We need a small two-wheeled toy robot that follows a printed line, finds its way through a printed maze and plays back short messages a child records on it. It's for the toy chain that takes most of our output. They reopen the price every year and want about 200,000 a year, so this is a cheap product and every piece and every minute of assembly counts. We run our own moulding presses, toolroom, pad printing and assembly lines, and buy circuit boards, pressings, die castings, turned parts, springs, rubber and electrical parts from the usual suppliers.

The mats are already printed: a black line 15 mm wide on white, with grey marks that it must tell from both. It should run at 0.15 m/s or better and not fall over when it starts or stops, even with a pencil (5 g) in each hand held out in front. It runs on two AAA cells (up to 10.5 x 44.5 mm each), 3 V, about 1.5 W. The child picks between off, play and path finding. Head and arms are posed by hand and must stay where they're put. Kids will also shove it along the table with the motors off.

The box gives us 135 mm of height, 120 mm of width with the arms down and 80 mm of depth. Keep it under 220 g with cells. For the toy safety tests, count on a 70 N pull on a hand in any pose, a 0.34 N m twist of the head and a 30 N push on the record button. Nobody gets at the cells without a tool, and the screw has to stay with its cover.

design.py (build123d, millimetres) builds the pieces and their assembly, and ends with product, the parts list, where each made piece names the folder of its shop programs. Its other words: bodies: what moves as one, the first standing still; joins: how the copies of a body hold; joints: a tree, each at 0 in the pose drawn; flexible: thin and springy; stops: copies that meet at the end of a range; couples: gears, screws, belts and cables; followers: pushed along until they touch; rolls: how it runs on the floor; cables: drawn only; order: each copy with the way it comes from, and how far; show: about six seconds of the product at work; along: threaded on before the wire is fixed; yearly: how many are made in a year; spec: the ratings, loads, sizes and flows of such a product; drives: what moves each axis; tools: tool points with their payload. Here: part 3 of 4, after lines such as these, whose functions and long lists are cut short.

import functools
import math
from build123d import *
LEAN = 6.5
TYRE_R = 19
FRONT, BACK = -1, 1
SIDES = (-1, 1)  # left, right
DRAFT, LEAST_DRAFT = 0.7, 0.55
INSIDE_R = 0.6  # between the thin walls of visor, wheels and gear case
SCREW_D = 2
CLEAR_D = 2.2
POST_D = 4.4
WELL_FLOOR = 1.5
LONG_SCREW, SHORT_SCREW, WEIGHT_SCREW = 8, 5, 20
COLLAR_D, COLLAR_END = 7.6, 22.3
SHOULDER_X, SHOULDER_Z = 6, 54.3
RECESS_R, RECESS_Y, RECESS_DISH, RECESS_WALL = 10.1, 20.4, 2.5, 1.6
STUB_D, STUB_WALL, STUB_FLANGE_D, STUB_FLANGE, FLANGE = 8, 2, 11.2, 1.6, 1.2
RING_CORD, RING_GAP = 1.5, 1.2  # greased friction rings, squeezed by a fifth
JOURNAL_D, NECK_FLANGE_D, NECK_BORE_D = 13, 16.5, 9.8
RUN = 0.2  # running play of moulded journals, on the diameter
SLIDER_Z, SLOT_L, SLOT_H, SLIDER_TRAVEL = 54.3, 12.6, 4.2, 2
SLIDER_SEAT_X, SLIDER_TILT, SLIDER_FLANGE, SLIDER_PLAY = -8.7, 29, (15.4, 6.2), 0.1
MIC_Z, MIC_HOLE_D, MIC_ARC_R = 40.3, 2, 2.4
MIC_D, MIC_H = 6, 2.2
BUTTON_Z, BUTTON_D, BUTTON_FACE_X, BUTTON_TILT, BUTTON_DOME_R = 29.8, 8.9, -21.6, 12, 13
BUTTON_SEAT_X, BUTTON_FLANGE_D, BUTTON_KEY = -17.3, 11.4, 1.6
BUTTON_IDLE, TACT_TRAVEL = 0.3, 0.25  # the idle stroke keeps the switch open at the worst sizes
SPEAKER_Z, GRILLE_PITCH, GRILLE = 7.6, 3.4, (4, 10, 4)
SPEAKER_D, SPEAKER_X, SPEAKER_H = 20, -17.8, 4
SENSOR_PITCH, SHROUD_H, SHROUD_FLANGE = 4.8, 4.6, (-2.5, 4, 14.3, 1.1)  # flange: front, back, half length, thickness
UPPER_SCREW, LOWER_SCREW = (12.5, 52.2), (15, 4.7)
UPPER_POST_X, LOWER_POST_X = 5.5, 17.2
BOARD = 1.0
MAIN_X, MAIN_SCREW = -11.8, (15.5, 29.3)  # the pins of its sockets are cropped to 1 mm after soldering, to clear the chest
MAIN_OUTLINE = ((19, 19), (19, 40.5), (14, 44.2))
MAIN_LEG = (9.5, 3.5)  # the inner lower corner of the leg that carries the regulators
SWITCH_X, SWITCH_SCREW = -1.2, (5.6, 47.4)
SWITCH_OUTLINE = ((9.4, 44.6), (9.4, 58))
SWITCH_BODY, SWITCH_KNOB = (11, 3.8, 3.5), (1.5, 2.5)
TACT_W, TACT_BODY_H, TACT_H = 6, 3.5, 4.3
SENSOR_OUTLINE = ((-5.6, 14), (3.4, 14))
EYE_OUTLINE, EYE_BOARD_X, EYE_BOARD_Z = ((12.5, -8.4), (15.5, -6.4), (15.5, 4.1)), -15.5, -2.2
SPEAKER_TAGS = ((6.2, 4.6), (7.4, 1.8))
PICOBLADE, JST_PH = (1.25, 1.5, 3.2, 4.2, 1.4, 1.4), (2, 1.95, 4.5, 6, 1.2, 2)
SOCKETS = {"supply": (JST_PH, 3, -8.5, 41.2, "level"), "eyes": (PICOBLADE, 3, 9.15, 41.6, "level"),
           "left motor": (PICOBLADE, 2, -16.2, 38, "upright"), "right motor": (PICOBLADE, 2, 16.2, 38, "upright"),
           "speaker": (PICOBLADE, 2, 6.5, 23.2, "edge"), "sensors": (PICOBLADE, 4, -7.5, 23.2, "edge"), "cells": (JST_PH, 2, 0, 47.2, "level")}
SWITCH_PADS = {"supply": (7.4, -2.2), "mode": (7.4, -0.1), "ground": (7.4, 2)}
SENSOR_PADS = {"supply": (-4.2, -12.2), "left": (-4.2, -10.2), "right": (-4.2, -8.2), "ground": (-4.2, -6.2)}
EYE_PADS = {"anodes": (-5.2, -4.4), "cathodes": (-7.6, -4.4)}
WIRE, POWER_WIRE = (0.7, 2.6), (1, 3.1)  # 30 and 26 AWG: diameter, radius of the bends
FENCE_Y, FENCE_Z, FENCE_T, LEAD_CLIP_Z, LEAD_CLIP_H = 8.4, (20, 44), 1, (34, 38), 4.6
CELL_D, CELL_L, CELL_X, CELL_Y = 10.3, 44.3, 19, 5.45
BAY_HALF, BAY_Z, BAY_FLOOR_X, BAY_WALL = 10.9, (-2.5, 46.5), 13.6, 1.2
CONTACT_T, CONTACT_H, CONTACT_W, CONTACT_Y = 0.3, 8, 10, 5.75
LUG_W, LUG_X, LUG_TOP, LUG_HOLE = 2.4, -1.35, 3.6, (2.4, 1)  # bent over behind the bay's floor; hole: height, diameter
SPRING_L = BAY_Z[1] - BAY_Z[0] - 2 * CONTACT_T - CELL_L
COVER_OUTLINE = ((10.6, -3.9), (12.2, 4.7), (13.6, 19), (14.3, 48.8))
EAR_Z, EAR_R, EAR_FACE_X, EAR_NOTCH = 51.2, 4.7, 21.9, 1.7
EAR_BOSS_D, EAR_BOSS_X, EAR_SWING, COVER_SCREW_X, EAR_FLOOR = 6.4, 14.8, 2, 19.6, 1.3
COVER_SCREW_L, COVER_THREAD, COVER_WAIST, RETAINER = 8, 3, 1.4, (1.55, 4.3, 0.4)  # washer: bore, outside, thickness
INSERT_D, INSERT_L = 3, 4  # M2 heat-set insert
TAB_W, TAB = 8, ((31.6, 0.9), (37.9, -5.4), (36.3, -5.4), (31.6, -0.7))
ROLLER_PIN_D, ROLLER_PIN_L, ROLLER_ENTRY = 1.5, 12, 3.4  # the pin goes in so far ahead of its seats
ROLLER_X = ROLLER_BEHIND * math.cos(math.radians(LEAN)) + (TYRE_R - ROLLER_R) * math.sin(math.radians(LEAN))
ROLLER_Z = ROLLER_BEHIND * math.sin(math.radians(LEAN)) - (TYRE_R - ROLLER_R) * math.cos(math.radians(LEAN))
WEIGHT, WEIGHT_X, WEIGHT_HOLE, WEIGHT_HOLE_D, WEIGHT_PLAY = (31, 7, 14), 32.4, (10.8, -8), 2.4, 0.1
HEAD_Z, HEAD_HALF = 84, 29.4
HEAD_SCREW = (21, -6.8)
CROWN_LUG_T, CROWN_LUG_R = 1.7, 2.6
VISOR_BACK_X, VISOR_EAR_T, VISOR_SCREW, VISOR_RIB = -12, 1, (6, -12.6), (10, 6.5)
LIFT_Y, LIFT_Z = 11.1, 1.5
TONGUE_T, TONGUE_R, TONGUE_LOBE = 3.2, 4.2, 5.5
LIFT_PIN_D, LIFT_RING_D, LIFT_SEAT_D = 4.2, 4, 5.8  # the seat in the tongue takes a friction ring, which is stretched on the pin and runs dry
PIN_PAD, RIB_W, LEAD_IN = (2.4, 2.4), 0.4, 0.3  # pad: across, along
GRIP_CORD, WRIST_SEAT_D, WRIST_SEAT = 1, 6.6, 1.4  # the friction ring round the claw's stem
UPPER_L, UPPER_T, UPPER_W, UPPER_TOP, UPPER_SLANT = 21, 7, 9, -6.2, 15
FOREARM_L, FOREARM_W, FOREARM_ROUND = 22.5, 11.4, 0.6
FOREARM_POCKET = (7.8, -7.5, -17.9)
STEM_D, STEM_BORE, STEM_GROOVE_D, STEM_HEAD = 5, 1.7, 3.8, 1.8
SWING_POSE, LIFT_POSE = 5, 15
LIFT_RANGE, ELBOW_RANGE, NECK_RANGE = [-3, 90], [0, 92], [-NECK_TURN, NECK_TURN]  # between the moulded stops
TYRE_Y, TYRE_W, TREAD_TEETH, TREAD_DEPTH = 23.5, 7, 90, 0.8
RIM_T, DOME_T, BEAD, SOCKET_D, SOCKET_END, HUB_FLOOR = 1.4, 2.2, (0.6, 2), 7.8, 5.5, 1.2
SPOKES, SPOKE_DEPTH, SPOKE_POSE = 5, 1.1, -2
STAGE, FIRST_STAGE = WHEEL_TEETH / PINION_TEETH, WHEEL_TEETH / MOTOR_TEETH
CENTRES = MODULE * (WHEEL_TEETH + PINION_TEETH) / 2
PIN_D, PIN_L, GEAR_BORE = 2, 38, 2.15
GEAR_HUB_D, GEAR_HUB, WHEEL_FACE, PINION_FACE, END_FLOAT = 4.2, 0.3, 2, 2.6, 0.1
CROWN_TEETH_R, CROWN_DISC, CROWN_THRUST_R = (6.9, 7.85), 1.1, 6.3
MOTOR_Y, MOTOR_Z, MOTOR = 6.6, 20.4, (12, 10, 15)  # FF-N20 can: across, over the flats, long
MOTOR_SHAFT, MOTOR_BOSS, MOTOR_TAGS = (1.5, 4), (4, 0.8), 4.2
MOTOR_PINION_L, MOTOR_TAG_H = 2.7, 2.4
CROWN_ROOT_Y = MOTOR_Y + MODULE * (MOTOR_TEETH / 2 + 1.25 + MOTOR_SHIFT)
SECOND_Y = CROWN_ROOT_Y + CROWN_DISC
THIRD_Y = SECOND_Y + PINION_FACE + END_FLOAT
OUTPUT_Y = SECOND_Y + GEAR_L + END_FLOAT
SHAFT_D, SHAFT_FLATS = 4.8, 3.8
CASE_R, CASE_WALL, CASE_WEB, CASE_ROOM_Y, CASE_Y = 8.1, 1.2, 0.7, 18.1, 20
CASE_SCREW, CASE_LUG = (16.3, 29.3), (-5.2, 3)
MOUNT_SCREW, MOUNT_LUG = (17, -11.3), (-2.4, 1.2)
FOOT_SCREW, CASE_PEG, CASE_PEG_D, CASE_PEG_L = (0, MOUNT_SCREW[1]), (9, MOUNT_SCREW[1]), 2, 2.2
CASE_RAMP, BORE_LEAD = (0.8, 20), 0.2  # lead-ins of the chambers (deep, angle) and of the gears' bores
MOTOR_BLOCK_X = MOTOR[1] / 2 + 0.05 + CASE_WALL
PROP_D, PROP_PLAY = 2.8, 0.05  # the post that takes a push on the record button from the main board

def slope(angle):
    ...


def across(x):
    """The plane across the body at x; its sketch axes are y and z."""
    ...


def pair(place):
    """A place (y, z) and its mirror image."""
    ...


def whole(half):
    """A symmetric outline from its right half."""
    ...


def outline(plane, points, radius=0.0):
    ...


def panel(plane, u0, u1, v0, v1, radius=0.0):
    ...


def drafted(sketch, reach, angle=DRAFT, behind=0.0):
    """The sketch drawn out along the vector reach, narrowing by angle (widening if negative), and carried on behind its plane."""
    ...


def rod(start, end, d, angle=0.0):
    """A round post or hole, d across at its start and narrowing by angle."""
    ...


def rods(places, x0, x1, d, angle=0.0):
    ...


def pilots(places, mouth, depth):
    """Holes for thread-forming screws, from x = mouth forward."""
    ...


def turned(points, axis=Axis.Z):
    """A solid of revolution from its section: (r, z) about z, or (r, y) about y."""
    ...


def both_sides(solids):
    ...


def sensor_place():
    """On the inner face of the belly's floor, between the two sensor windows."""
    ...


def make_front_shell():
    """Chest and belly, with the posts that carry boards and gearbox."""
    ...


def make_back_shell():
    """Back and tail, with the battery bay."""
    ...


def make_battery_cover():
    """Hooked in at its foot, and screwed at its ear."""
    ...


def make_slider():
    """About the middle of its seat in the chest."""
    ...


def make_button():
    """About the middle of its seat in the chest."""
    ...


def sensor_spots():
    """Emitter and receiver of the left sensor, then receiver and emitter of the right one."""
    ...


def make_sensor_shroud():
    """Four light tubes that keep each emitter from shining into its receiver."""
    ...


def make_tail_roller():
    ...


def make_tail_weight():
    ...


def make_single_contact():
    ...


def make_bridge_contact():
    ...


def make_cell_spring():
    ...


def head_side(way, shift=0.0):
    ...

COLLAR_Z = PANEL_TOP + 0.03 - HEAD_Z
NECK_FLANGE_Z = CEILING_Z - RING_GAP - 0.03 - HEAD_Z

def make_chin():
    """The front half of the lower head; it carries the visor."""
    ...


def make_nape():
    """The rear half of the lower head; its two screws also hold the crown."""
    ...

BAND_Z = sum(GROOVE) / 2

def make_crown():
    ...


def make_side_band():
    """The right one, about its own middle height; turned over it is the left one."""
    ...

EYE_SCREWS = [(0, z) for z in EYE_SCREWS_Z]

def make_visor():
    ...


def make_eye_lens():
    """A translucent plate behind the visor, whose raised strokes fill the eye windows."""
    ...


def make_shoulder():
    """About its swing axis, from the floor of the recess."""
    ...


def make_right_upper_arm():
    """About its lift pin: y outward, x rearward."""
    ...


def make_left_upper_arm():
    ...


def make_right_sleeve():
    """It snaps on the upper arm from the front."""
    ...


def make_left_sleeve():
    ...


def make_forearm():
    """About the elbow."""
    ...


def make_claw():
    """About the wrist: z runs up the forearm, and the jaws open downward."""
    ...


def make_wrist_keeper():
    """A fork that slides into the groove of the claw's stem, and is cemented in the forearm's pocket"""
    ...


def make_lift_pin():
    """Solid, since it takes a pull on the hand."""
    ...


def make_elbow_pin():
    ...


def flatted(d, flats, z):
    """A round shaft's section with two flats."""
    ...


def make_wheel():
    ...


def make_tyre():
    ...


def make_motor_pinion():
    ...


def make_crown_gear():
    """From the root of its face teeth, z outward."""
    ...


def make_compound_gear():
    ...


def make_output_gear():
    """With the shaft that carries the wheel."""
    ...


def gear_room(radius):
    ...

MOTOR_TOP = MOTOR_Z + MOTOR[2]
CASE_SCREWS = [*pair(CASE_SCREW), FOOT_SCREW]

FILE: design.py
def case_half(way):
    """Half of the gear case; it parts in the plane of all its shafts."""
    deep, outer = MOTOR_BLOCK_X - CASE_WALL, CASE_R + CASE_WALL
    motor_half = MOTOR_Y + MOTOR[0] / 2 + CASE_WALL + 0.1
    face = lambda *span: panel(across(0), *span)
    with BuildPart() as chambers:
        # One rib bears the lower pin; the other stands behind the crown gear's rim, and keeps it in mesh
        rib, pad, foot = SECOND_Y - 2 * END_FLOAT, SECOND_Y + 1.5 * END_FLOAT, CENTRES + CROWN_THRUST_R
        shape = [(CASE_WEB, -10), (rib - CASE_WALL, -10), (rib - CASE_WALL, 1.9), (rib, 1.9), (rib, -10), (CASE_ROOM_Y, -10), (CASE_ROOM_Y, 20),
                 (pad + CASE_WALL, 20), (pad + CASE_WALL, foot), (pad, foot), (pad, 20), (CASE_WEB, 20)]
        add(both_sides(drafted(outline(across(0), shape), (way * 10, 0, 0), LEAST_DRAFT, 1)))
        add(gear_room(CASE_R), mode=Mode.INTERSECT)
        # Round roots, but for the short rib, which the crown gear's rim passes closely
        roots = [edge for edge in chambers.edges() if edge.geom_type == GeomType.ELLIPSE or (edge.bounding_box().size.Y < 0.1 and way * edge.center().X > CASE_R - 0.1)]
        fillet([edge for edge in roots if abs(abs(edge.center().Y) - pad) > 0.1], INSIDE_R)
        with BuildPart():
            add(both_sides(drafted(outline(across(way * CASE_RAMP[0]), shape), (-way * CASE_RAMP[0], 0, 0), -CASE_RAMP[1])))
            add(gear_room(CASE_R), mode=Mode.INTERSECT)
    with BuildPart() as cradle:
        add(drafted(face(0.3, motor_half, MOTOR_Z - 0.1, MOTOR_TOP + 0.1), (way * deep, 0, 0), LEAST_DRAFT, 1))
        add(rod((0, MOTOR_Y, 0), (0, MOTOR_Y, 50), MOTOR[0] + 0.1), mode=Mode.INTERSECT)
        add(rod((0, MOTOR_Y, CENTRES + CASE_R - 2), (0, MOTOR_Y, MOTOR_Z - MOTOR_BOSS[1] - 0.2), 5.8))
        add(rod((0, MOTOR_Y, CENTRES + CASE_R), (0, MOTOR_Y, MOTOR_Z + 1), MOTOR_BOSS[0] + 0.05))
        add(drafted(face(MOTOR_Y - MOTOR_TAGS - 0.9, MOTOR_Y + MOTOR_TAGS + 0.9, MOTOR_TOP - 1, MOTOR_TOP + 3), (way * 2.3, 0, 0), 0, 1))
    with BuildPart() as case:
        add(drafted(face(-CASE_Y, CASE_Y, -12, 22), (way * 10, 0, 0), LEAST_DRAFT))
        add(gear_room(outer), mode=Mode.INTERSECT)
        add(drafted(face(-motor_half, motor_half, CENTRES, MOTOR_TOP + CASE_WALL + 0.1), (way * MOTOR_BLOCK_X, 0, 0)))
        fillet([edge for edge in case.edges(Select.NEW) if way * edge.center().X > 0.1], INSIDE_R)
        # Lugs for the screws that close the case, for the pegs that locate its halves, and for the screws that hold it in the front shell
        for places, lug, inward in ((pair(CASE_SCREW), CASE_LUG, None), ([FOOT_SCREW], CASE_LUG, 90), (pair(CASE_PEG) + pair(MOUNT_SCREW), MOUNT_LUG, 90)):
            with BuildSketch(across(0)) as ears:
                for y, z in places:
                    with Locations((y, z)):
                        Circle(POST_D / 2)
                        Rectangle(4.5, POST_D, rotation=inward or 180 * (y > 0), align=(Align.MIN, Align.CENTER))
            add(drafted(ears.sketch, (lug[way == BACK], 0, 0)))
            # Their roots are round, but for the faces on which a screw's head or a post bears
            roots = [edge for edge in case.edges(Select.NEW) if way * edge.center().X > 0.1]
            fillet(roots if (way, lug) == (FRONT, CASE_LUG) else [edge for edge in roots if edge.bounding_box().size.X > 0.1], INSIDE_R)
        add(rods(pair(LOWER_SCREW), LOWER_POST_X, CASE_R - 1, POST_D, -DRAFT) if way == BACK else
            rods([(0, BUTTON_Z)], MAIN_X + BOARD + PROP_PLAY, 0.3 - MOTOR_BLOCK_X, PROP_D, -DRAFT))
        fillet(case.edges(Select.NEW), INSIDE_R)
        with BuildPart():
            add(rod((0, -COLLAR_END, 0), (0, COLLAR_END, 0), COLLAR_D))
            add(head_side(way), mode=Mode.INTERSECT)
        if way == BACK:
            add(pilots(pair(LOWER_SCREW), LOWER_POST_X, LOWER_POST_X - outer), mode=Mode.SUBTRACT)
            tip, peg = LEAD_IN - CASE_PEG_L, CASE_PEG_D - 0.14
            add(rods(pair(CASE_PEG), 0, tip, peg) + rods(pair(CASE_PEG), tip, -CASE_PEG_L, peg, 45))
        else:
            add(rods(pair(CASE_PEG), 1, -4, CASE_PEG_D), mode=Mode.SUBTRACT)
        add(chambers.part, mode=Mode.SUBTRACT)
        add(both_sides(cradle.solids()), mode=Mode.SUBTRACT)
        add([rod((0, -PIN_L / 2 - 0.1, z), (0, PIN_L / 2 + 0.1, z), PIN_D) for z in (0, CENTRES)], mode=Mode.SUBTRACT)
        add(both_sides([rod((0, CASE_ROOM_Y - 1, 0), (0, COLLAR_END + 1, 0), SHAFT_D + RUN + 0.05)]), mode=Mode.SUBTRACT)
        add(pilots(CASE_SCREWS, 0, 7) if way == FRONT else rods(CASE_SCREWS, -1, 7, CLEAR_D), mode=Mode.SUBTRACT)
        add(rods(pair(MOUNT_SCREW), -4, 4, CLEAR_D), mode=Mode.SUBTRACT)
    return case.part


def make_case_front():
    return case_half(FRONT)


def make_case_back():
    return case_half(BACK)


# ---------------------------------------------------------------- boards, all


def bare_board(edge, holes, radius=1.0):
    with BuildPart() as board:
        with BuildSketch():
            add(outline(Plane.XY, edge, radius))
            with Locations(*holes):
                Circle(CLEAR_D / 2, mode=Mode.SUBTRACT)
        extrude(amount=BOARD)
    return board.part


def lowered(points, z):
    return [(u, v - z) for u, v in points]


# Outline and screw holes of each board
MAIN_EDGE = [*whole(MAIN_OUTLINE)[:-1], (-MAIN_OUTLINE[0][0], MAIN_LEG[1]), (-MAIN_LEG[0], MAIN_LEG[1]), (-MAIN_LEG[0], MAIN_OUTLINE[0][1])]
MAIN_LAYOUT = lowered(MAIN_EDGE, BUTTON_Z), lowered(pair(MAIN_SCREW), BUTTON_Z)
SWITCH_LAYOUT = lowered(whole(SWITCH_OUTLINE), SLIDER_Z), lowered(pair(SWITCH_SCREW), SLIDER_Z)
SENSOR_LAYOUT = [*SENSOR_OUTLINE, *((x, -y) for x, y in reversed(SENSOR_OUTLINE))], [(0, 0)]
EYE_LAYOUT = lowered(whole(EYE_OUTLINE), EYE_BOARD_Z), lowered(EYE_SCREWS, EYE_BOARD_Z)


def make_main_board():
    return bare_board(*MAIN_LAYOUT)


def make_switch_board():
    return bare_board(*SWITCH_LAYOUT)


def make_sensor_board():
    return bare_board(*SENSOR_LAYOUT)


def make_eye_board():
    return bare_board(*EYE_LAYOUT)


# ---------------------------------------------------------------- bought parts


def pan_screw(length, head, tip):
    d, high = head
    with BuildPart() as screw:
        add(turned([(0, -length), (tip[0] / 2, -length), (SCREW_D / 2, tip[1] - length), (SCREW_D / 2, 0), (d / 2, 0), (d / 2, 0.55 * high), (d / 3, high), (0, high)]))
        with BuildSketch(Plane.XY.offset(high)):
            Rectangle(2.1, 0.5)
            Rectangle(0.5, 2.1)
        extrude(amount=-0.8, mode=Mode.SUBTRACT)
    return screw.part


def make_long_screw():
    return pan_screw(LONG_SCREW, (3.8, 1.66), (0.4, 1.6))


def make_short_screw():
    return pan_screw(SHORT_SCREW, (3.8, 1.66), (0.4, 1.6))


def make_weight_screw():
    return pan_screw(WEIGHT_SCREW, (3.8, 1.66), (0.4, 1.6))


def make_cover_screw():
    """M2, with the shank waisted between its head and its thread."""
    r, waist, thread = SCREW_D / 2, COVER_WAIST / 2, COVER_THREAD - COVER_SCREW_L
    with BuildPart() as screw:
        add(pan_screw(COVER_SCREW_L, (4, 1.6), (1.5, 0.24)))
        add(turned([(waist, 0), (waist, thread), (r + 0.5, thread), (r + 0.5, 0)]), mode=Mode.SUBTRACT)
    return screw.part


def make_retaining_washer():
    bore, outside, thick = RETAINER
    with BuildPart() as washer:
        with BuildSketch():
            Circle(outside / 2)
            Circle(bore / 2, mode=Mode.SUBTRACT)
        extrude(amount=-thick)
    return washer.part


def make_cover_insert():
    with BuildPart() as insert:
        with BuildSketch():
            Circle(INSERT_D / 2)
            Circle(SCREW_D / 2, mode=Mode.SUBTRACT)
        extrude(amount=-INSERT_L)
    return insert.part


def dowel(d, length):
    with BuildPart() as pin:
        add(rod((0, 0, 0), (0, 0, length), d))
        chamfer(pin.edges().filter_by(GeomType.CIRCLE), 0.2)
    return pin.part


def make_gear_pin():
    return dowel(PIN_D, PIN_L)


def make_roller_pin():
    return dowel(ROLLER_PIN_D, ROLLER_PIN_L)


def o_ring(bore, cord=RING_CORD):
    with BuildPart() as ring:
        Torus((bore + cord) / 2, cord / 2)
    return ring.part


def make_shoulder_ring():
    return o_ring(STUB_D)


def make_neck_ring():
    return o_ring(JOURNAL_D)


def make_wrist_ring():
    return o_ring(STEM_D, GRIP_CORD)


def make_lift_ring():
    return o_ring(LIFT_RING_D, GRIP_CORD)


def make_cell():
    with BuildPart() as cell:
        add(rod((0, 0, 0), (0, 0, CELL_L - 1.2), CELL_D))
        chamfer(cell.edges().filter_by(GeomType.CIRCLE), 0.4)
        add(rod((0, 0, 1), (0, 0, CELL_L), 3.7))
    return cell.part


def make_motor():
    """From its front face, with the shaft downward."""
    wide, flats, length = MOTOR
    with BuildPart() as motor:
        extrude(flatted(wide, flats, 0), length)
        add(rod((0, 0, -MOTOR_BOSS[1]), (0, 0, length + 0.6), MOTOR_BOSS[0]))
        with BuildSketch(Plane.XY.offset(length)):
            with Locations((0, -MOTOR_TAGS), (0, MOTOR_TAGS)):
                Rectangle(1.5, 0.3)
        extrude(amount=MOTOR_TAG_H)
        add(rod((0, 0, -2), (0, 0, length), MOTOR_SHAFT[0] + 0.06), mode=Mode.SUBTRACT)
    return motor.part


def make_motor_shaft():
    with BuildPart() as shaft:
        add(rod((0, 0, -MOTOR_SHAFT[1]), (0, 0, MOTOR[2] - 0.05), MOTOR_SHAFT[0]))
    return shaft.part


def make_speaker():
    r = SPEAKER_D / 2
    with BuildPart() as speaker:
        add(turned([(0, 0.5), (3, 1.1), (r - 1.2, 0.3), (r - 1.2, 0), (r, 0), (r, 2), (5.5, 2.6), (5.5, SPEAKER_H), (0, SPEAKER_H)]))
        with BuildSketch(Plane.XY.offset(2)):
            with Locations(*SPEAKER_TAGS):
                Rectangle(1.8, 2)
        extrude(amount=0.8)
    return speaker.part


def make_microphone():
    with BuildPart() as capsule:
        add(rod((0, 0, 0), (0, 0, MIC_H), MIC_D))
        chamfer(capsule.edges().group_by(Axis.Z)[-1], 0.2)
    return capsule.part


def make_tact_switch():
    with BuildPart() as body:
        extrude(panel(Plane.XY, -TACT_W / 2, TACT_W / 2, -TACT_W / 2, TACT_W / 2), TACT_BODY_H)
        add(rod((0, 0, 1.5 - TACT_TRAVEL), (0, 0, TACT_H), 3.56), mode=Mode.SUBTRACT)
    return body.part


def make_tact_plunger():
    with BuildPart() as plunger:
        add(rod((0, 0, 1.5), (0, 0, TACT_H), 3.5))
    return plunger.part


def make_slide_switch():
    (length, width, high), knob = SWITCH_BODY, SWITCH_KNOB[0]
    with BuildPart() as body:
        extrude(panel(Plane.XY, -length / 2, length / 2, -width / 2, width / 2), high)
        extrude(panel(Plane.XY.offset(1.2), -2.5 - SLIDER_TRAVEL, 2.5 + SLIDER_TRAVEL, -1.45, 1.45), 1.8, mode=Mode.SUBTRACT)
        extrude(panel(Plane.XY.offset(2), -knob / 2 - SLIDER_TRAVEL, knob / 2 + SLIDER_TRAVEL, -0.8, 0.8), 2, mode=Mode.SUBTRACT)
    return body.part


def make_switch_knob():
    knob, high = SWITCH_KNOB
    with BuildPart() as slide:
        extrude(panel(Plane.XY.offset(1.23), -2.4, 2.4, -1.4, 1.4), 1.74)
        extrude(panel(Plane.XY.offset(2), -knob / 2, knob / 2, -knob / 2, knob / 2), SWITCH_BODY[2] + high - 2)
    return slide.part


def make_opto():
    """A 3 mm emitter or phototransistor."""
    with BuildPart() as lamp:
        add(rod((0, 0, 0), (0, 0, 5.2), 3))
        fillet(lamp.edges().group_by(Axis.Z)[-1], 1.4)
        add(rod((0, 0, 0), (0, 0, 1), 3.8))
    return lamp.part


def socket_section(series, poles, z):
    pitch, end, width = series[:3]
    half = pitch * (poles - 1) / 2 + end
    return panel(Plane.XY.offset(z), -half, half, -width / 2, width / 2)


def plug_section(series, poles, play=0.0):
    """A plug's nose across its wires, with the rib that keys it."""
    pitch, end, width, _, floor, _ = series
    with BuildSketch(Plane.XY.offset(floor)) as shape:
        Rectangle(pitch * (poles - 1) + 2 * (end - 0.6 + play), width - 1.4 + 2 * play)
        with Locations((0, width / 2 - 0.7)):
            Rectangle(1 + 2 * play, 0.8)
    return shape.sketch


def make_socket(series, poles):
    high = series[3]
    with BuildPart() as socket:
        extrude(socket_section(series, poles, 0), high)
        extrude(plug_section(series, poles, -0.01), high, mode=Mode.SUBTRACT)
    return socket.part


def make_plug(series, poles):
    """With the flange by which it is gripped, as wide as its socket."""
    high, floor, flange = series[3:]
    with BuildPart() as plug:
        extrude(plug_section(series, poles), high - floor + flange)
        extrude(socket_section(series, poles, high + 0.1), flange - 0.1)
    return plug.part


# ---------------------------------------------------------------- places

BODY = Pos(0, 0, TYRE_R) * Rot(0, LEAN, 0)
HEAD = BODY * Pos(SHOULDER_X, 0, HEAD_Z)
SENSORS = BODY * sensor_place()
REARWARD, FORWARD = Location(Plane.YZ), Location(Plane.YZ) * Rot(0, 180, 0)
MAIN_BOARD = BODY * Pos(MAIN_X + BOARD, 0, BUTTON_Z) * FORWARD
SWITCH_BOARD = BODY * Pos(SWITCH_X + BOARD, 0, SLIDER_Z) * FORWARD
EYE_BOARD = HEAD * Pos(EYE_BOARD_X + BOARD, 0, EYE_BOARD_Z) * FORWARD
SENSOR_PLATE = SENSORS * Pos(0, 0, SHROUD_H)
SPEAKER = BODY * Pos(SPEAKER_X, 0, SPEAKER_Z) * REARWARD
ON_TOP, UNDER = Pos(0, 0, BOARD), Rot(0, 180, 0)


def outward(side):
    """Turns a piece's z along the axle toward that side, with its y up."""
    return Rot(0, 0, 180 * (side > 0)) * Rot(90, 0, 0)


def on_shaft(side, y, z, stages):
    """A gear that lies so many stages before the wheel, turned to mesh."""
    return BODY * Pos(0, side * y, z) * Rot(0, SPOKE_POSE * (-STAGE) ** stages, 0) * outward(side)


def motor_place(side):
    return BODY * Pos(0, side * MOTOR_Y, MOTOR_Z)


def rotor_place(side):
    return motor_place(side) * Rot(0, 0, side * SPOKE_POSE * STAGE ** 3 * FIRST_STAGE)


def swing_place(side):
    return BODY * Pos(SHOULDER_X, side * RECESS_Y, SHOULDER_Z) * Rot(0, SWING_POSE, 0)


def arm_place(side, down=0.0):
    return swing_place(side) * Pos(0, side * LIFT_Y, LIFT_Z) * Rot(side * LIFT_POSE, 0, 0) * Pos(0, 0, -down)


def screws_at(frame, x, places):
    return [frame * Pos(x, y, z) * REARWARD for y, z in places]


def socket_place(name):
    series, _, y, z, stance = SOCKETS[name]
    place = BODY * Pos((SWITCH_X if name == "cells" else MAIN_X) + BOARD, y, z) * REARWARD
    return place * {"level": Pos(), "upright": Rot(0, 0, 90), "edge": Pos(0, 0, series[2] / 2) * Rot(90, 0, 0)}[stance]


def contact_place(y, end):
    """At the foot (0) or the head (1) of the bay, with the lugs bent away from the cells."""
    return BODY * Pos(BAY_FLOOR_X, y, BAY_Z[end]) * Rot(180 * (1 - end), 0, 0) * Pos(0, 0, -CONTACT_T)


CELL_FOOT, CELL_HEAD = BAY_Z[0] + CONTACT_T, BAY_Z[1] - CONTACT_T
ROLLER = BODY * Pos(ROLLER_X, 0, ROLLER_Z)

if __name__ == "__main__":
    long_screw, short_screw, shoulder, forearm, claw = make_long_screw(), make_short_screw(), make_shoulder(), make_forearm(), make_claw()
    lift_pin, elbow_pin, shoulder_ring, wheel, tyre = make_lift_pin(), make_elbow_pin(), make_shoulder_ring(), make_wheel(), make_tyre()
    motor, motor_shaft, pinion, crown_gear = make_motor(), make_motor_shaft(), make_motor_pinion(), make_crown_gear()
    compound_gear, output_gear, gear_pin, band = make_compound_gear(), make_output_gear(), make_gear_pin(), make_side_band()
    cell, spring, single, opto = make_cell(), make_cell_spring(), make_single_contact(), make_opto()
    wrist_keeper, wrist_ring, lift_ring, weight_screw = make_wrist_keeper(), make_wrist_ring(), make_lift_ring(), make_weight_screw()
    socket, plug = ({kind: make(*kind) for kind in {spot[:2] for spot in SOCKETS.values()}} for make in (make_socket, make_plug))
    optos = [SENSOR_PLATE * Pos(*spot) * UNDER for spot in sensor_spots()]
    assembly = Compound(children=[
        BODY * make_front_shell(),  # Front shell-1
        BODY * make_back_shell(),  # Back shell-1
        BODY * make_battery_cover(),  # Battery cover-1
        BODY * Pos(SLIDER_SEAT_X, 0, SLIDER_Z) * make_slider(),  # Slider-1
        BODY * Pos(BUTTON_SEAT_X, 0, BUTTON_Z) * make_button(),  # Button-1
        SENSORS * make_sensor_shroud(),  # Sensor shroud-1
        ROLLER * outward(1) * make_tail_roller(),  # Tail roller-1
        ROLLER * Pos(0, -ROLLER_PIN_L / 2, 0) * outward(1) * make_roller_pin(),  # Roller pin-1
        BODY * Pos(WEIGHT_X, 0, WEIGHT_HOLE[1]) * FORWARD * make_tail_weight(),  # Tail weight-1
        *[BODY * Pos(WEIGHT_X - WEIGHT[2], y, z) * FORWARD * weight_screw for y, z in pair(WEIGHT_HOLE)],  # Weight screw
        HEAD * make_chin(),  # Chin-1
        HEAD * make_nape(),  # Nape-1
        HEAD * make_crown(),  # Crown-1
        HEAD * make_visor(),  # Visor-1
        HEAD * make_eye_lens(),  # Eye lens-1
        *[HEAD * Pos(0, 0, BAND_Z) * Rot(180 * (side < 0), 0, 0) * band for side in SIDES],  # Side band
        HEAD * Pos(0, 0, NECK_FLANGE_Z + RING_GAP / 2 - 0.03) * make_neck_ring(),  # Neck ring-1
        *[swing_place(side) * Rot(0, 0, 180 * (side < 0)) * shoulder for side in SIDES],  # Shoulder
        *[swing_place(side) * Pos(0, -side * (RECESS_WALL + RING_GAP / 2), 0) * outward(side) * shoulder_ring for side in SIDES],  # Shoulder ring
        arm_place(-1) * make_left_upper_arm(),  # Left upper arm-1
        arm_place(1) * make_right_upper_arm(),  # Right upper arm-1
        arm_place(-1) * make_left_sleeve(),  # Left sleeve-1
        arm_place(1) * make_right_sleeve(),  # Right sleeve-1
        *[arm_place(side) * REARWARD * Rot(0, 0, 90) * lift_pin for side in SIDES],  # Lift pin
        *[arm_place(side) * Pos((TONGUE_T - WRIST_SEAT) / 2, 0, 0) * REARWARD * lift_ring for side in SIDES],  # Lift ring
        *[arm_place(side, UPPER_L) * outward(side) * Rot(0, 0, 90) * elbow_pin for side in SIDES],  # Elbow pin
        *[arm_place(side, UPPER_L - FOREARM_POCKET[2] - 0.03) * wrist_keeper for side in SIDES],  # Wrist keeper
        *[arm_place(side, UPPER_L + FOREARM_L - WRIST_SEAT / 2) * wrist_ring for side in SIDES],  # Wrist ring
        *[arm_place(side, UPPER_L) * forearm for side in SIDES],  # Forearm
        *[arm_place(side, UPPER_L + FOREARM_L) * claw for side in SIDES],  # Claw
        *[on_shaft(side, TYRE_Y, 0, 0) * wheel for side in SIDES],  # Wheel
        *[on_shaft(side, TYRE_Y, 0, 0) * tyre for side in SIDES],  # Tyre
        *[on_shaft(side, TYRE_Y + SOCKET_END + HUB_FLOOR, 0, 0) * long_screw for side in SIDES],  # Wheel screw
        BODY * make_case_front(),  # Case front-1
        BODY * make_case_back(),  # Case back-1
        *[BODY * Pos(0, -PIN_L / 2, z) * outward(1) * gear_pin for z in (0, CENTRES)],  # Gear pin
        *[on_shaft(side, OUTPUT_Y, 0, 0) * output_gear for side in SIDES],  # Output gear
        *[on_shaft(side, y, z, stages) * compound_gear for y, z, stages in ((THIRD_Y, CENTRES, 1), (SECOND_Y, 0, 2)) for side in SIDES],  # Compound gear
        *[on_shaft(side, CROWN_ROOT_Y, CENTRES, 3) * crown_gear for side in SIDES],  # Crown gear
        *[rotor_place(side) * Pos(0, 0, -MOTOR_SHAFT[1]) * pinion for side in SIDES],  # Motor pinion
        *[motor_place(side) * motor for side in SIDES],  # Motor
        *[rotor_place(side) * motor_shaft for side in SIDES],  # Motor shaft
        *[place * long_screw for place in screws_at(BODY, CASE_LUG[1], CASE_SCREWS) + screws_at(BODY, MOUNT_LUG[1], pair(MOUNT_SCREW))],  # Gearbox screw
        MAIN_BOARD * make_main_board(),  # Main board-1
        MAIN_BOARD * ON_TOP * make_tact_switch(),  # Tact switch-1
        MAIN_BOARD * ON_TOP * make_tact_plunger(),  # Tact plunger-1
        MAIN_BOARD * Pos(0, MIC_Z - BUTTON_Z, BOARD) * make_microphone(),  # Microphone-1
        socket_place("supply") * socket[JST_PH, 3],  # Supply socket-1
        *[socket_place(name) * socket[PICOBLADE, 2] for name in ("left motor", "right motor")],  # Upright socket
        socket_place("eyes") * socket[PICOBLADE, 3],  # Eye socket-1
        socket_place("speaker") * socket[PICOBLADE, 2],  # Speaker socket-1
        socket_place("sensors") * socket[PICOBLADE, 4],  # Sensor socket-1
        socket_place("cells") * socket[JST_PH, 2],  # Cell socket-1
        socket_place("supply") * plug[JST_PH, 3],  # Supply plug-1
        *[socket_place(name) * plug[PICOBLADE, 2] for name in ("left motor", "right motor", "speaker")],  # Two-pole plug
        socket_place("eyes") * plug[PICOBLADE, 3],  # Eye plug-1
        socket_place("sensors") * plug[PICOBLADE, 4],  # Sensor plug-1
        socket_place("cells") * plug[JST_PH, 2],  # Cell plug-1
        SWITCH_BOARD * make_switch_board(),  # Switch board-1
        SWITCH_BOARD * ON_TOP * make_slide_switch(),  # Slide switch-1
        SWITCH_BOARD * ON_TOP * make_switch_knob(),  # Switch knob-1
        SENSOR_PLATE * make_sensor_board(),  # Sensor board-1
        *[place * opto for place in (optos[0], optos[3])],  # Infrared emitter
        *[place * opto for place in optos[1:3]],  # Phototransistor
        EYE_BOARD * make_eye_board(),  # Eye board-1
        SPEAKER * make_speaker(),  # Speaker-1

        *[place * short_screw for place in screws_at(BODY, MAIN_X + BOARD, pair(MAIN_SCREW)) + screws_at(BODY, SWITCH_X + BOARD, pair(SWITCH_SCREW))],  # Board screw
        SENSOR_PLATE * ON_TOP * short_screw,  # Sensor screw-1
        *[place * short_screw for place in screws_at(HEAD, EYE_BOARD_X + BOARD, EYE_SCREWS) + screws_at(HEAD, VISOR_BACK_X, pair(VISOR_SCREW))],  # Face screw
        *[place * long_screw for place in screws_at(HEAD, CROWN_LUG_T + WELL_FLOOR, pair(HEAD_SCREW))],  # Head screw
        *[place * long_screw for x, spot in ((UPPER_POST_X, UPPER_SCREW), (LOWER_POST_X, LOWER_SCREW)) for place in screws_at(BODY, x + WELL_FLOOR, pair(spot))],  # Shell screw
        *[contact_place(side * CONTACT_Y, 1) * single for side in SIDES],  # Single contact
        contact_place(0, 0) * make_bridge_contact(),  # Bridge contact-1
        BODY * Pos(CELL_X, -CELL_Y, CELL_FOOT) * spring,  # Cell spring-1
        BODY * Pos(CELL_X, CELL_Y, CELL_HEAD - SPRING_L) * spring,  # Cell spring-2
        BODY * Pos(CELL_X, -CELL_Y, CELL_FOOT + SPRING_L) * cell,  # Cell-1
        BODY * Pos(CELL_X, CELL_Y, CELL_HEAD - SPRING_L) * UNDER * cell,  # Cell-2
        BODY * Pos(EAR_BOSS_X, 0, EAR_Z) * REARWARD * make_cover_insert(),  # Cover insert-1
        BODY * Pos(COVER_SCREW_X, 0, EAR_Z) * REARWARD * make_cover_screw(),  # Cover screw-1
        BODY * Pos(COVER_SCREW_X - EAR_FLOOR, 0, EAR_Z) * REARWARD * make_retaining_washer(),  # Retaining washer-1
    ])


# ---------------------------------------------------------------- product


def at(place, x=0.0, y=0.0, z=0.0):
    return [round(v, 3) for v in (place * Pos(x, y, z)).position]


def along(place, x, y, z):
    return [round(v, 5) for v in (place * Pos(Vector(x, y, z).normalized())).position - place.position]


def copies(name, *numbers):
    return [f"{name}-{n}" for n in numbers]


def made(name, material, finish, **more):
    return {name: {"folder": name.lower().replace(" ", "_"), "material": material, "finish": finish, **more}}


def put(names, way=None, travel=30, **more):
    return {"put": names if isinstance(names, list) else [names], **({"from": way, "travel": travel} if way else {}), **more}


def hinge(name, on, moves, place, axis, **more):
    return {"name": name, "type": "hinge", "on": on, "moves": moves, "at": at(place), "axis": along(place, *axis), **more}


def slide(name, moves, point, axis, travel, **more):
    return {"name": name, "type": "slide", "on": "frame", "moves": moves, "at": point, "axis": axis, "range": travel, **more}


def spots(place, *points, body="frame"):
    return [(body, (place * Pos(*point)).position) for point in points]


def from_plug(name, pole, straight):
    """Where a lead leaves its plug, and the first corner of its way."""
    (pitch, _, _, high, _, flange), poles = SOCKETS[name][:2]
    x, z = pitch * (pole - (poles - 1) / 2), high + flange
    return spots(socket_place(name), (x, 0, z), (x, 0, z + straight))


def to_pad(board, pad, straight, body="frame"):
    """The last corner of a lead's way, and its end in the hole of a pad; straight is negative behind the board."""
    return spots(board, (*pad, straight), (*pad, BOARD * (straight > 0)), body=body)


def lead(colour, corners, wire=WIRE):
    """A wire that runs straight from corner to corner and bends round each."""
    runs = [(b - a).normalized() for (_, a), (_, b) in zip(corners, corners[1:])]
    through = [(*corners[0], runs[0])]
    for (body, corner), before, after in zip(corners[1:], runs, runs[1:]):
        reach = wire[1] * slope(before.get_angle(after) / 2)
        through += [(body, corner - before * reach, before), (body, corner + after * reach, after)]
    through.append((*corners[-1], runs[-1]))
    return {"d": wire[0], "finish": f"{colour} plastic", "through": [[body, [round(v, 2) for v in point], [round(v, 4) for v in way]] for body, point, way in through]}


WHITE, BLACK, RED, NATURAL = "#f1f1ef plastic", "#141414 plastic", "#a8162a plastic", "#e9e4d4 plastic"
POM, STRIP, BAR = "acetal (POM)", "steel DC01", "mild steel S235"
REAR, FORE, ABOVE = along(BODY, 1, 0, 0), along(BODY, -1, 0, 0), along(BODY, 0, 0, 1)
LIMBS = (("left", -1, 1), ("right", 1, 2))  # name, side, number of its copies
RATIO = FIRST_STAGE * STAGE ** 3
MOTOR_RATED, MOTOR_STALL, MOTOR_RPM, EFFICIENCY = 0.25e-3, 0.9e-3, 5500, 0.65  # N m, N m, under load, of four stages
MOTOR_NAME = "brushed DC motor FF-N20, 3 V 0.4 W, 5500 rpm, with 1.5 mm shaft knurled to 1.65, and suppression capacitor"
SLIDE_NAME, TACT_NAME = "slide switch 2P3T, 11 x 3.8 mm, 30 V 0.5 A", "tact switch 6 x 6 x 4.3 mm, 1.6 N, 12 V 50 mA"
PLUG_KIND = {"finish": NATURAL, "material": "PA6", "grams": 0.1}

bodies, joints, couples, stops, drives, joins, arm_steps = {"frame": ["Front shell-1"]}, [], [], [], [], [], []
for name, side, n in LIMBS:
    upper, sleeve = f"{name.title()} upper arm-1", f"{name.title()} sleeve-1"
    shoulder, ring, forearm, claw, lift_pin, lift_ring, elbow_pin, wrist_ring, keeper = (
        f"{piece}-{n}" for piece in ("Shoulder", "Shoulder ring", "Forearm", "Claw", "Lift pin", "Lift ring", "Elbow pin", "Wrist ring", "Wrist keeper"))
    # The drive, from the wheel back to the motor: each gear's body, its place, its copies, and its turns to one of the gear before
    train = [("wheel", on_shaft(side, TYRE_Y, 0, 0), [f"Output gear-{n}", f"Wheel-{n}", f"Tyre-{n}", f"Wheel screw-{n}"], None),
             ("third gear", on_shaft(side, THIRD_Y, CENTRES, 1), [f"Compound gear-{n}"], -STAGE),
             ("second gear", on_shaft(side, SECOND_Y, 0, 2), [f"Compound gear-{n + 2}"], -STAGE),
             ("crown gear", on_shaft(side, CROWN_ROOT_Y, CENTRES, 3), [f"Crown gear-{n}"], -STAGE),
             ("rotor", rotor_place(side), [f"Motor pinion-{n}", f"Motor shaft-{n}"], side * FIRST_STAGE)]
    for k, (part, place, members, ratio) in enumerate(train):
        bodies[f"{name} {part}"] = members
        joints.append(hinge(f"{name} {part}", "frame", f"{name} {part}", place, (0, 0, 1 if part == "rotor" else -side)))
        if ratio:
            couples.append({"follows": f"{name} {part}", "drive": f"{name} {train[k - 1][0]}", "ratio": ratio, "between": [members[0], train[k - 1][2][0]]})
    drives.append({"joint": f"{name} wheel", "by": [f"Motor-{n}", f"Motor shaft-{n}"], "rated": round(MOTOR_RATED * RATIO * EFFICIENCY, 4),
                   "peak": round(MOTOR_STALL * RATIO * EFFICIENCY, 4), "speed": round(MOTOR_RPM * 6 / RATIO), "brake": False})
    bodies |= {f"{name} shoulder": [shoulder, ring, lift_pin], f"{name} upper arm": [upper, sleeve, lift_ring],
               f"{name} forearm": [forearm, elbow_pin, wrist_ring, keeper], f"{name} claw": [claw]}
    joints += [hinge(f"{name} swing", "frame", f"{name} shoulder", swing_place(side), (0, 1, 0), holds_by=[ring, "Front shell-1"]),
               hinge(f"{name} lift", f"{name} shoulder", f"{name} upper arm", arm_place(side), (side, 0, 0), range=LIFT_RANGE, holds_by=[lift_ring, lift_pin]),
               hinge(f"{name} elbow", f"{name} upper arm", f"{name} forearm", arm_place(side, UPPER_L), (0, 1, 0), range=ELBOW_RANGE, holds_by=[elbow_pin, upper]),
               hinge(f"{name} wrist", f"{name} forearm", f"{name} claw", arm_place(side, UPPER_L + FOREARM_L), (0, 0, 1), holds_by=[wrist_ring, claw])]
    stops += [{"joint": f"{name} {joint}", "at": end, "between": [upper, other]} for joint, ends, other in (("lift", LIFT_RANGE, shoulder), ("elbow", ELBOW_RANGE, forearm)) for end in ends]
    joins += [[lift_pin, shoulder, "press"], [elbow_pin, forearm, "press"], [sleeve, upper, "snap"], [keeper, forearm, "glue"],
              [f"Side band-{n}", "Crown-1", "glue"],
              [f"Motor pinion-{n}", f"Motor shaft-{n}", "press"],  # on the shaft's knurl, which isn't drawn
              [f"Tyre-{n}", f"Wheel-{n}", "press"],  # it is stretched over the bead
              [f"Single contact-{n}", "Back shell-1", "stake"],  # a contact's lugs are bent over
              [f"Infrared emitter-{n}", "Sensor board-1", "solder"], [f"Phototransistor-{n}", "Sensor board-1", "solder"]]
    arm, out = arm_place(side), along(BODY, 0, side, 0)
    arm_steps += [
        {"group": f"{name} hand", "steps": [put(forearm), put(wrist_ring, along(arm, 0, 0, -1), 6), put(claw, along(arm, 0, 0, -1), 12), put(keeper, along(arm, 1, 0, 0), 12)]},
        {"group": f"{name} shoulder", "steps": [put(shoulder), put(ring, along(BODY, 0, -side, 0), 8, in_place="opened")]},  # stretched over the flange
        {"group": f"{name} arm", "steps": [put(upper), put(lift_ring, along(arm, 1, 0, 0), 6), put(sleeve, along(arm, -1, 0, 0), 12),
                                           put(f"@{name} hand", along(arm, 0, 0, -1), 15), put(elbow_pin, along(arm, 0, side, 0), 20),
                                           put(f"@{name} shoulder", along(swing_place(side), 0, -side, 0.35), 20), put(lift_pin, along(arm, 1, 0, 0), 15)]},
        {"group": f"{name} motor", "steps": [put([f"Motor-{n}", f"Motor shaft-{n}"]), put(f"Motor pinion-{n}", along(BODY, 0, 0, -1), 8)]},
        {"group": f"{name} wheel", "steps": [put(f"Wheel-{n}"), put(f"Tyre-{n}", out, 12)]}]

bodies |= {"head": ["Chin-1", "Nape-1", "Crown-1", "Visor-1", "Eye lens-1", "Eye board-1", "Neck ring-1", *copies("Side band", 1, 2), *copies("Face screw", 1, 2, 3, 4), *copies("Head screw", 1, 2)],
           "slider": ["Slider-1"], "switch knob": ["Switch knob-1"], "button": ["Button-1"], "plunger": ["Tact plunger-1"], "tail roller": ["Tail roller-1"]}
SLIDER_END, BUTTON_END, SLIDER_AT, BUTTON_AT = SLIDER_TRAVEL + SLIDER_PLAY, BUTTON_IDLE + TACT_TRAVEL, at(BODY, SLIDER_SEAT_X, 0, SLIDER_Z), at(BODY, BUTTON_SEAT_X, 0, BUTTON_Z)
joints += [hinge("neck", "frame", "head", HEAD * Pos(0, 0, COLLAR_Z), (0, 0, 1), range=NECK_RANGE, holds_by=["Neck ring-1", "Front shell-1"]),
           hinge("tail roller", "frame", "tail roller", ROLLER, (0, -1, 0)),
           slide("mode", "slider", SLIDER_AT, [0, 1, 0], [-SLIDER_END, SLIDER_END], holds_by=["Switch knob-1", "Slide switch-1"]),
           slide("switch knob", "switch knob", SLIDER_AT, [0, 1, 0], [-SLIDER_TRAVEL, SLIDER_TRAVEL], holds_by=["Switch knob-1", "Slide switch-1"]),
           slide("record", "button", BUTTON_AT, REAR, [0, BUTTON_END], holds_by="hand"),
           slide("plunger", "plunger", BUTTON_AT, REAR, [0, TACT_TRAVEL])]
followers = [{"joint": "switch knob", "between": ["Switch knob-1", "Slider-1"], "pushed": True}, {"joint": "plunger", "between": ["Tact plunger-1", "Button-1"], "toward": -1}]
stops += [*({"joint": "neck", "at": end, "between": ["Nape-1", "Front shell-1"]} for end in NECK_RANGE),
          *({"joint": "mode", "at": side * SLIDER_END, "between": ["Slider-1", "Front shell-1"]} for side in SIDES),
          {"joint": "record", "at": 0, "between": ["Button-1", "Front shell-1"]}, {"joint": "plunger", "at": TACT_TRAVEL, "between": ["Tact plunger-1", "Tact switch-1"]}]
CONNECTORS = list(zip(["Supply socket-1", *copies("Upright socket", 1, 2), "Speaker socket-1", "Eye socket-1", "Sensor socket-1"],
                      ["Supply plug-1", *copies("Two-pole plug", 1, 2, 3), "Eye plug-1", "Sensor plug-1"]))
joins += [["Speaker-1", "Front shell-1", "glue"], ["Sensor shroud-1", "Front shell-1", "glue"], ["Bridge contact-1", "Back shell-1", "stake"],
          ["Cover insert-1", "Back shell-1", "press"],  # its knurl is melted in
          ["Cell spring-1", "Bridge contact-1", "solder"], ["Cell spring-2", "Single contact-2", "solder"], ["Slide switch-1", "Switch board-1", "solder"],
          ["Tact switch-1", "Main board-1", "solder"], ["Microphone-1", "Main board-1", "solder"], ["Retaining washer-1", "Battery cover-1", "press"],
          ["Cell socket-1", "Switch board-1", "solder"], ["Cell plug-1", "Cell socket-1", "press"],
          *(join for socket, plug in CONNECTORS for join in ([socket, "Main board-1", "solder"], [plug, socket, "press"]))]  # the plugs have friction locks

LEFT, RIGHT, BELOW = [0, -1, 0], [0, 1, 0], along(BODY, 0, 0, -1)
order = [
    *arm_steps,
    {"group": "lower shaft", "steps": [put("Gear pin-1"), put("Compound gear-3", LEFT, 15), put("Compound gear-4", RIGHT, 15), put("Output gear-1", LEFT, 10), put("Output gear-2", RIGHT, 10)]},
    {"group": "upper shaft", "steps": [put("Gear pin-2"), put("Crown gear-1", LEFT, 25), put("Crown gear-2", RIGHT, 25), put("Compound gear-1", LEFT, 10), put("Compound gear-2", RIGHT, 10)]},
    # The front half of the case lies open as the nest. Each shaft is laid in by its two end gears, and the free gears roll into mesh
    {"group": "gearbox", "steps": [put("Case front-1"), *(put(f"@{unit}", REAR, 20) for unit in ("lower shaft", "upper shaft", "left motor", "right motor")),
                                   put("Case back-1", REAR, 20), put(copies("Gearbox screw", 1, 2, 3), REAR, 15),
                                   put("@left wheel", LEFT, 15), put("@right wheel", RIGHT, 15), put("Wheel screw-1", LEFT, 15), put("Wheel screw-2", RIGHT, 15)]},
    {"group": "face", "steps": [put("Visor-1"), put("Eye lens-1", REAR, 20), put("Eye board-1", REAR, 10), put(copies("Face screw", 1, 2), REAR, 12)]},
    {"group": "crown", "steps": [put("Crown-1"), put(copies("Side band", 1, 2), BELOW, 15)]},
    {"group": "head", "steps": [put("Chin-1"), put("@face", REAR, 35), put(copies("Face screw", 3, 4), REAR, 25), put("@crown", ABOVE, 25), put("Nape-1", REAR, 40),
                                put(copies("Head screw", 1, 2), REAR, 35), put("Neck ring-1", BELOW, 8, in_place="opened")]},  # stretched over the flange
    {"group": "sensor board", "steps": [put("Sensor board-1"), put(copies("Infrared emitter", 1, 2) + copies("Phototransistor", 1, 2), along(SENSORS, 0, 0, -1), 8)]},
    {"group": "sensors", "steps": [put("Sensor shroud-1"), put("@sensor board", along(SENSORS, 0, 0, 1), 10), put("Sensor screw-1", along(SENSORS, 0, 0, 1), 10)]},
    {"group": "main board", "steps": [put("Main board-1"), put([socket for socket, _ in CONNECTORS], REAR, 8), put(["Tact switch-1", "Tact plunger-1"], FORE, 8), put("Microphone-1", FORE, 8)]},
    {"group": "switch board", "steps": [put("Switch board-1"), put(["Slide switch-1", "Switch knob-1"], FORE, 8), put("Cell socket-1", REAR, 8)]},
    {"group": "bridge", "steps": [put("Bridge contact-1"), put("Cell spring-1", ABOVE, 8)]},
    {"group": "minus contact", "steps": [put("Single contact-2"), put("Cell spring-2", BELOW, 8)]},
    {"group": "roller", "steps": [put("Roller pin-1"), put("Tail roller-1", LEFT, 15)]},
    {"group": "cover", "steps": [put("Battery cover-1"), put("Retaining washer-1", FORE, 8)]},
    # The cells' leads are soldered to the single contacts before these go in; they are fed through the lugs' slots, and their crimps then click into the plug
    {"group": "back", "steps": [put("Back shell-1"), put("Cover insert-1", REAR, 16), put("@roller", path=[[ROLLER_ENTRY * v for v in FORE], [12 * v for v in BELOW]]),
                                put("Tail weight-1", FORE, 40), put(copies("Weight screw", 1, 2), FORE, 40),
                                put("@bridge", REAR, 30), put("Single contact-1", REAR, 20), put("@minus contact", REAR, 20)]},
    put("Front shell-1"), put(["Speaker-1", "Button-1", "Slider-1"], REAR, 30),
    put("@sensors", path=[[3.2 * v for v in along(SENSORS, 0, 0, 1)], [25 * v for v in REAR]]),
    put("@main board", REAR, 30), put(copies("Board screw", 1, 2), REAR, 25), put("@switch board", REAR, 25), put(copies("Board screw", 3, 4), REAR, 15),
    put(["Two-pole plug-3", "Sensor plug-1"], path=[[4 * v for v in BELOW], [25 * v for v in REAR]]),
    put("@gearbox", REAR, 45), put(copies("Gearbox screw", 4, 5), REAR, 25), put(["Supply plug-1", *copies("Two-pole plug", 1, 2)], REAR, 25),
    put("@head", REAR, 45), put("Eye plug-1", REAR, 25), put("@left arm", REAR, 45), put("@right arm", REAR, 45),
    put("Cell plug-1", REAR, 25), put("@back", REAR, 55), put(copies("Shell screw", 1, 2, 3, 4), REAR, 35),
    put(copies("Cell", 1, 2), REAR, 35),
    put("@cover", along(BODY, 0.25, 0, 1), 8, turn={"at": at(BODY, TAB[1][0], 0, COVER_OUTLINE[0][1]), "axis": [0, 1, 0], "angle": 14}),
    put("Cover screw-1", REAR, 20)]

# Cell rail (VBAT): two AAA cells in series, 3 V, 0.45 A running and 1.1 A with both motors stalled and the speaker on. Red and black 26 AWG leads
# run from the contacts through their clips to a 2 A plug on the switch board (J1); their loop lets the back shell stand 35 mm off while it is plugged.
# There the rail passes a resettable fuse, a transistor that blocks reversed cells, and a 4 A transistor switch. The slider works only that
# transistor's gate and the mode input (under 0.1 mA each); its middle place cuts all. Three leads with a 2 A plug go on to the main board (J1): supply, mode, ground.
# A 5.1 V zener diode on the main board takes what the motors generate when the toy is pushed.
# Logic rail (+2V5): 2.5 V, 70 mA, from a 3.3 V step-up converter and a linear regulator, for a cell rail of 1.5 to 5.5 V. It feeds controller, memory, floor sensors and eyes.
# Left and right motor (0.35 A stalled): a DRV8837 bridge each (1.8 A) on the cell rail, two leads from J2 and J3. No brakes or encoders.
# The controller ramps each start, stop and reversal over 0.3 s for full speed: 0.6 m/s2, where the tail lifts at 1.5 with both claws loaded and held forward.
# Floor sensors (30 mA): J4, four leads (supply, left, right, and a return that is cut in sleep) to two analogue inputs. Speaker: PAM8302 amplifier on the cell rail, two leads from J5.
# Eyes: 25 mA from the logic rail, switched by a transistor, two leads from J6 through the neck. Their plug has a third, empty pole, so that it fits no motor's socket.
# Microphone and record button sit on the main board.
# A dab of hot melt, which isn't drawn, relieves each soldered lead
cables = []
for pole, ((name, side, _), colour) in enumerate(zip(LIMBS, ("red", "black"))):
    reach, clip_y = CONTACT_T + POWER_WIRE[1] + 0.1, side * (FENCE_Y - POWER_WIRE[0] / 2 - 0.03)
    lug = spots(contact_place(side * CONTACT_Y, 1), (LUG_X - CONTACT_T, 0, LUG_HOLE[0]), (LUG_X - reach, 0, LUG_HOLE[0]))
    x, low = BAY_FLOOR_X + LUG_X - reach, FENCE_Z[0] + 2
    plugged = from_plug("cells", pole, POWER_WIRE[1] + 0.1)
    _, y, _ = (BODY.inverse() * Pos(plugged[1][1])).position
    loop = spots(BODY, (x, clip_y, LEAD_CLIP_Z[1] + 2), (x, clip_y, low), (x + 2, y, low))
    cables.append(lead(colour, lug + loop + plugged[::-1], POWER_WIRE))
    z, (near, far) = MOTOR_TOP + MOTOR_TAG_H - 0.4, (side * (MOTOR_Y + way * MOTOR_TAGS) for way in (1, -1))
    cables += [lead("red", from_plug(f"{name} motor", 0, 5.2) + spots(BODY, (0, near + side * 0.15, z))),
               lead("blue", from_plug(f"{name} motor", 1, 8.8) + spots(BODY, (3.6, far, z), (0.75, far, z)))]
for pole, (pad, colour) in enumerate(zip(SWITCH_PADS.values(), ("red", "white", "black"))):
    cables.append(lead(colour, from_plug("supply", pole, 5.8 + 1.1 * pole) + to_pad(SWITCH_BOARD, pad, -3.2 - 1.1 * pole), POWER_WIRE))
for pole, (pad, colour) in enumerate(zip(SENSOR_PADS.values(), ("red", "yellow", "green", "black"))):
    y = SOCKETS["sensors"][2] + PICOBLADE[0] * (pole - 1.5)
    cables.append(lead(colour, from_plug("sensors", pole, 1.6) + spots(BODY, (-11.5, y, 12), (-11.5, y, 3)) + to_pad(SENSOR_PLATE, pad, 4)))
for pole, (tag, colour) in enumerate(zip(SPEAKER_TAGS, ("white", "grey"))):
    cables.append(lead(colour, from_plug("speaker", pole, 2) + spots(SPEAKER, (*tag, 5.4), (*tag, 2.8))))
for pole, (pad, colour) in enumerate(zip(EYE_PADS.values(), ("orange", "brown"))):
    y = PICOBLADE[0] * (pole - 0.5)
    neck = spots(BODY, (SHOULDER_X - 2, y + 6.5, SHOULDER_Z - 3.5 - y), (SHOULDER_X, y, SHOULDER_Z + 1 - y)) + spots(HEAD, (0, y, -6.6), body="head")
    cables.append(lead(colour, from_plug("eyes", pole, 9) + neck + to_pad(EYE_BOARD, pad, -5, "head")))

product = {
    "name": "Line-following toy robot",
    "yearly": 200000,
    "pieces": {
        **{k: v for name in ("Front shell", "Back shell", "Battery cover", "Slider", "Button", "Chin", "Nape", "Crown") for k, v in made(name, "ABS", WHITE).items()},
        **{k: v for name in ("Visor", "Side band", "Shoulder", "Forearm", "Wrist keeper", "Sensor shroud", "Case front", "Case back") for k, v in made(name, "ABS", BLACK).items()},
        **{k: v for name in ("Left upper arm", "Right upper arm", "Claw", "Wheel") for k, v in made(name, "ABS", RED).items()},
        **{k: v for name in ("Motor pinion", "Crown gear", "Compound gear", "Output gear") for k, v in made(name, POM, NATURAL).items()},
        **{k: v for name in ("Main board", "Switch board", "Sensor board", "Eye board") for k, v in made(name, "FR4", "green plastic").items()},
        **made("Left sleeve", "ABS", BLACK), **made("Right sleeve", "ABS", BLACK), **made("Lift pin", POM, RED), **made("Elbow pin", POM, RED, flexible=True),
        **made("Eye lens", "PC", "#f5d90a plastic"),
        **made("Tyre", "TPE", "black rubber"), **made("Tail roller", POM, BLACK), **made("Tail weight", BAR, "zinc steel"),
        **made("Single contact", STRIP, "nickel", set=True), **made("Bridge contact", STRIP, "nickel", set=True), **made("Cell spring", "spring steel", "nickel"),
        **{name: {"bought": f"TAPPING {SCREW_D}x{LONG_SCREW}"} for name in ("Gearbox screw", "Head screw", "Shell screw")},
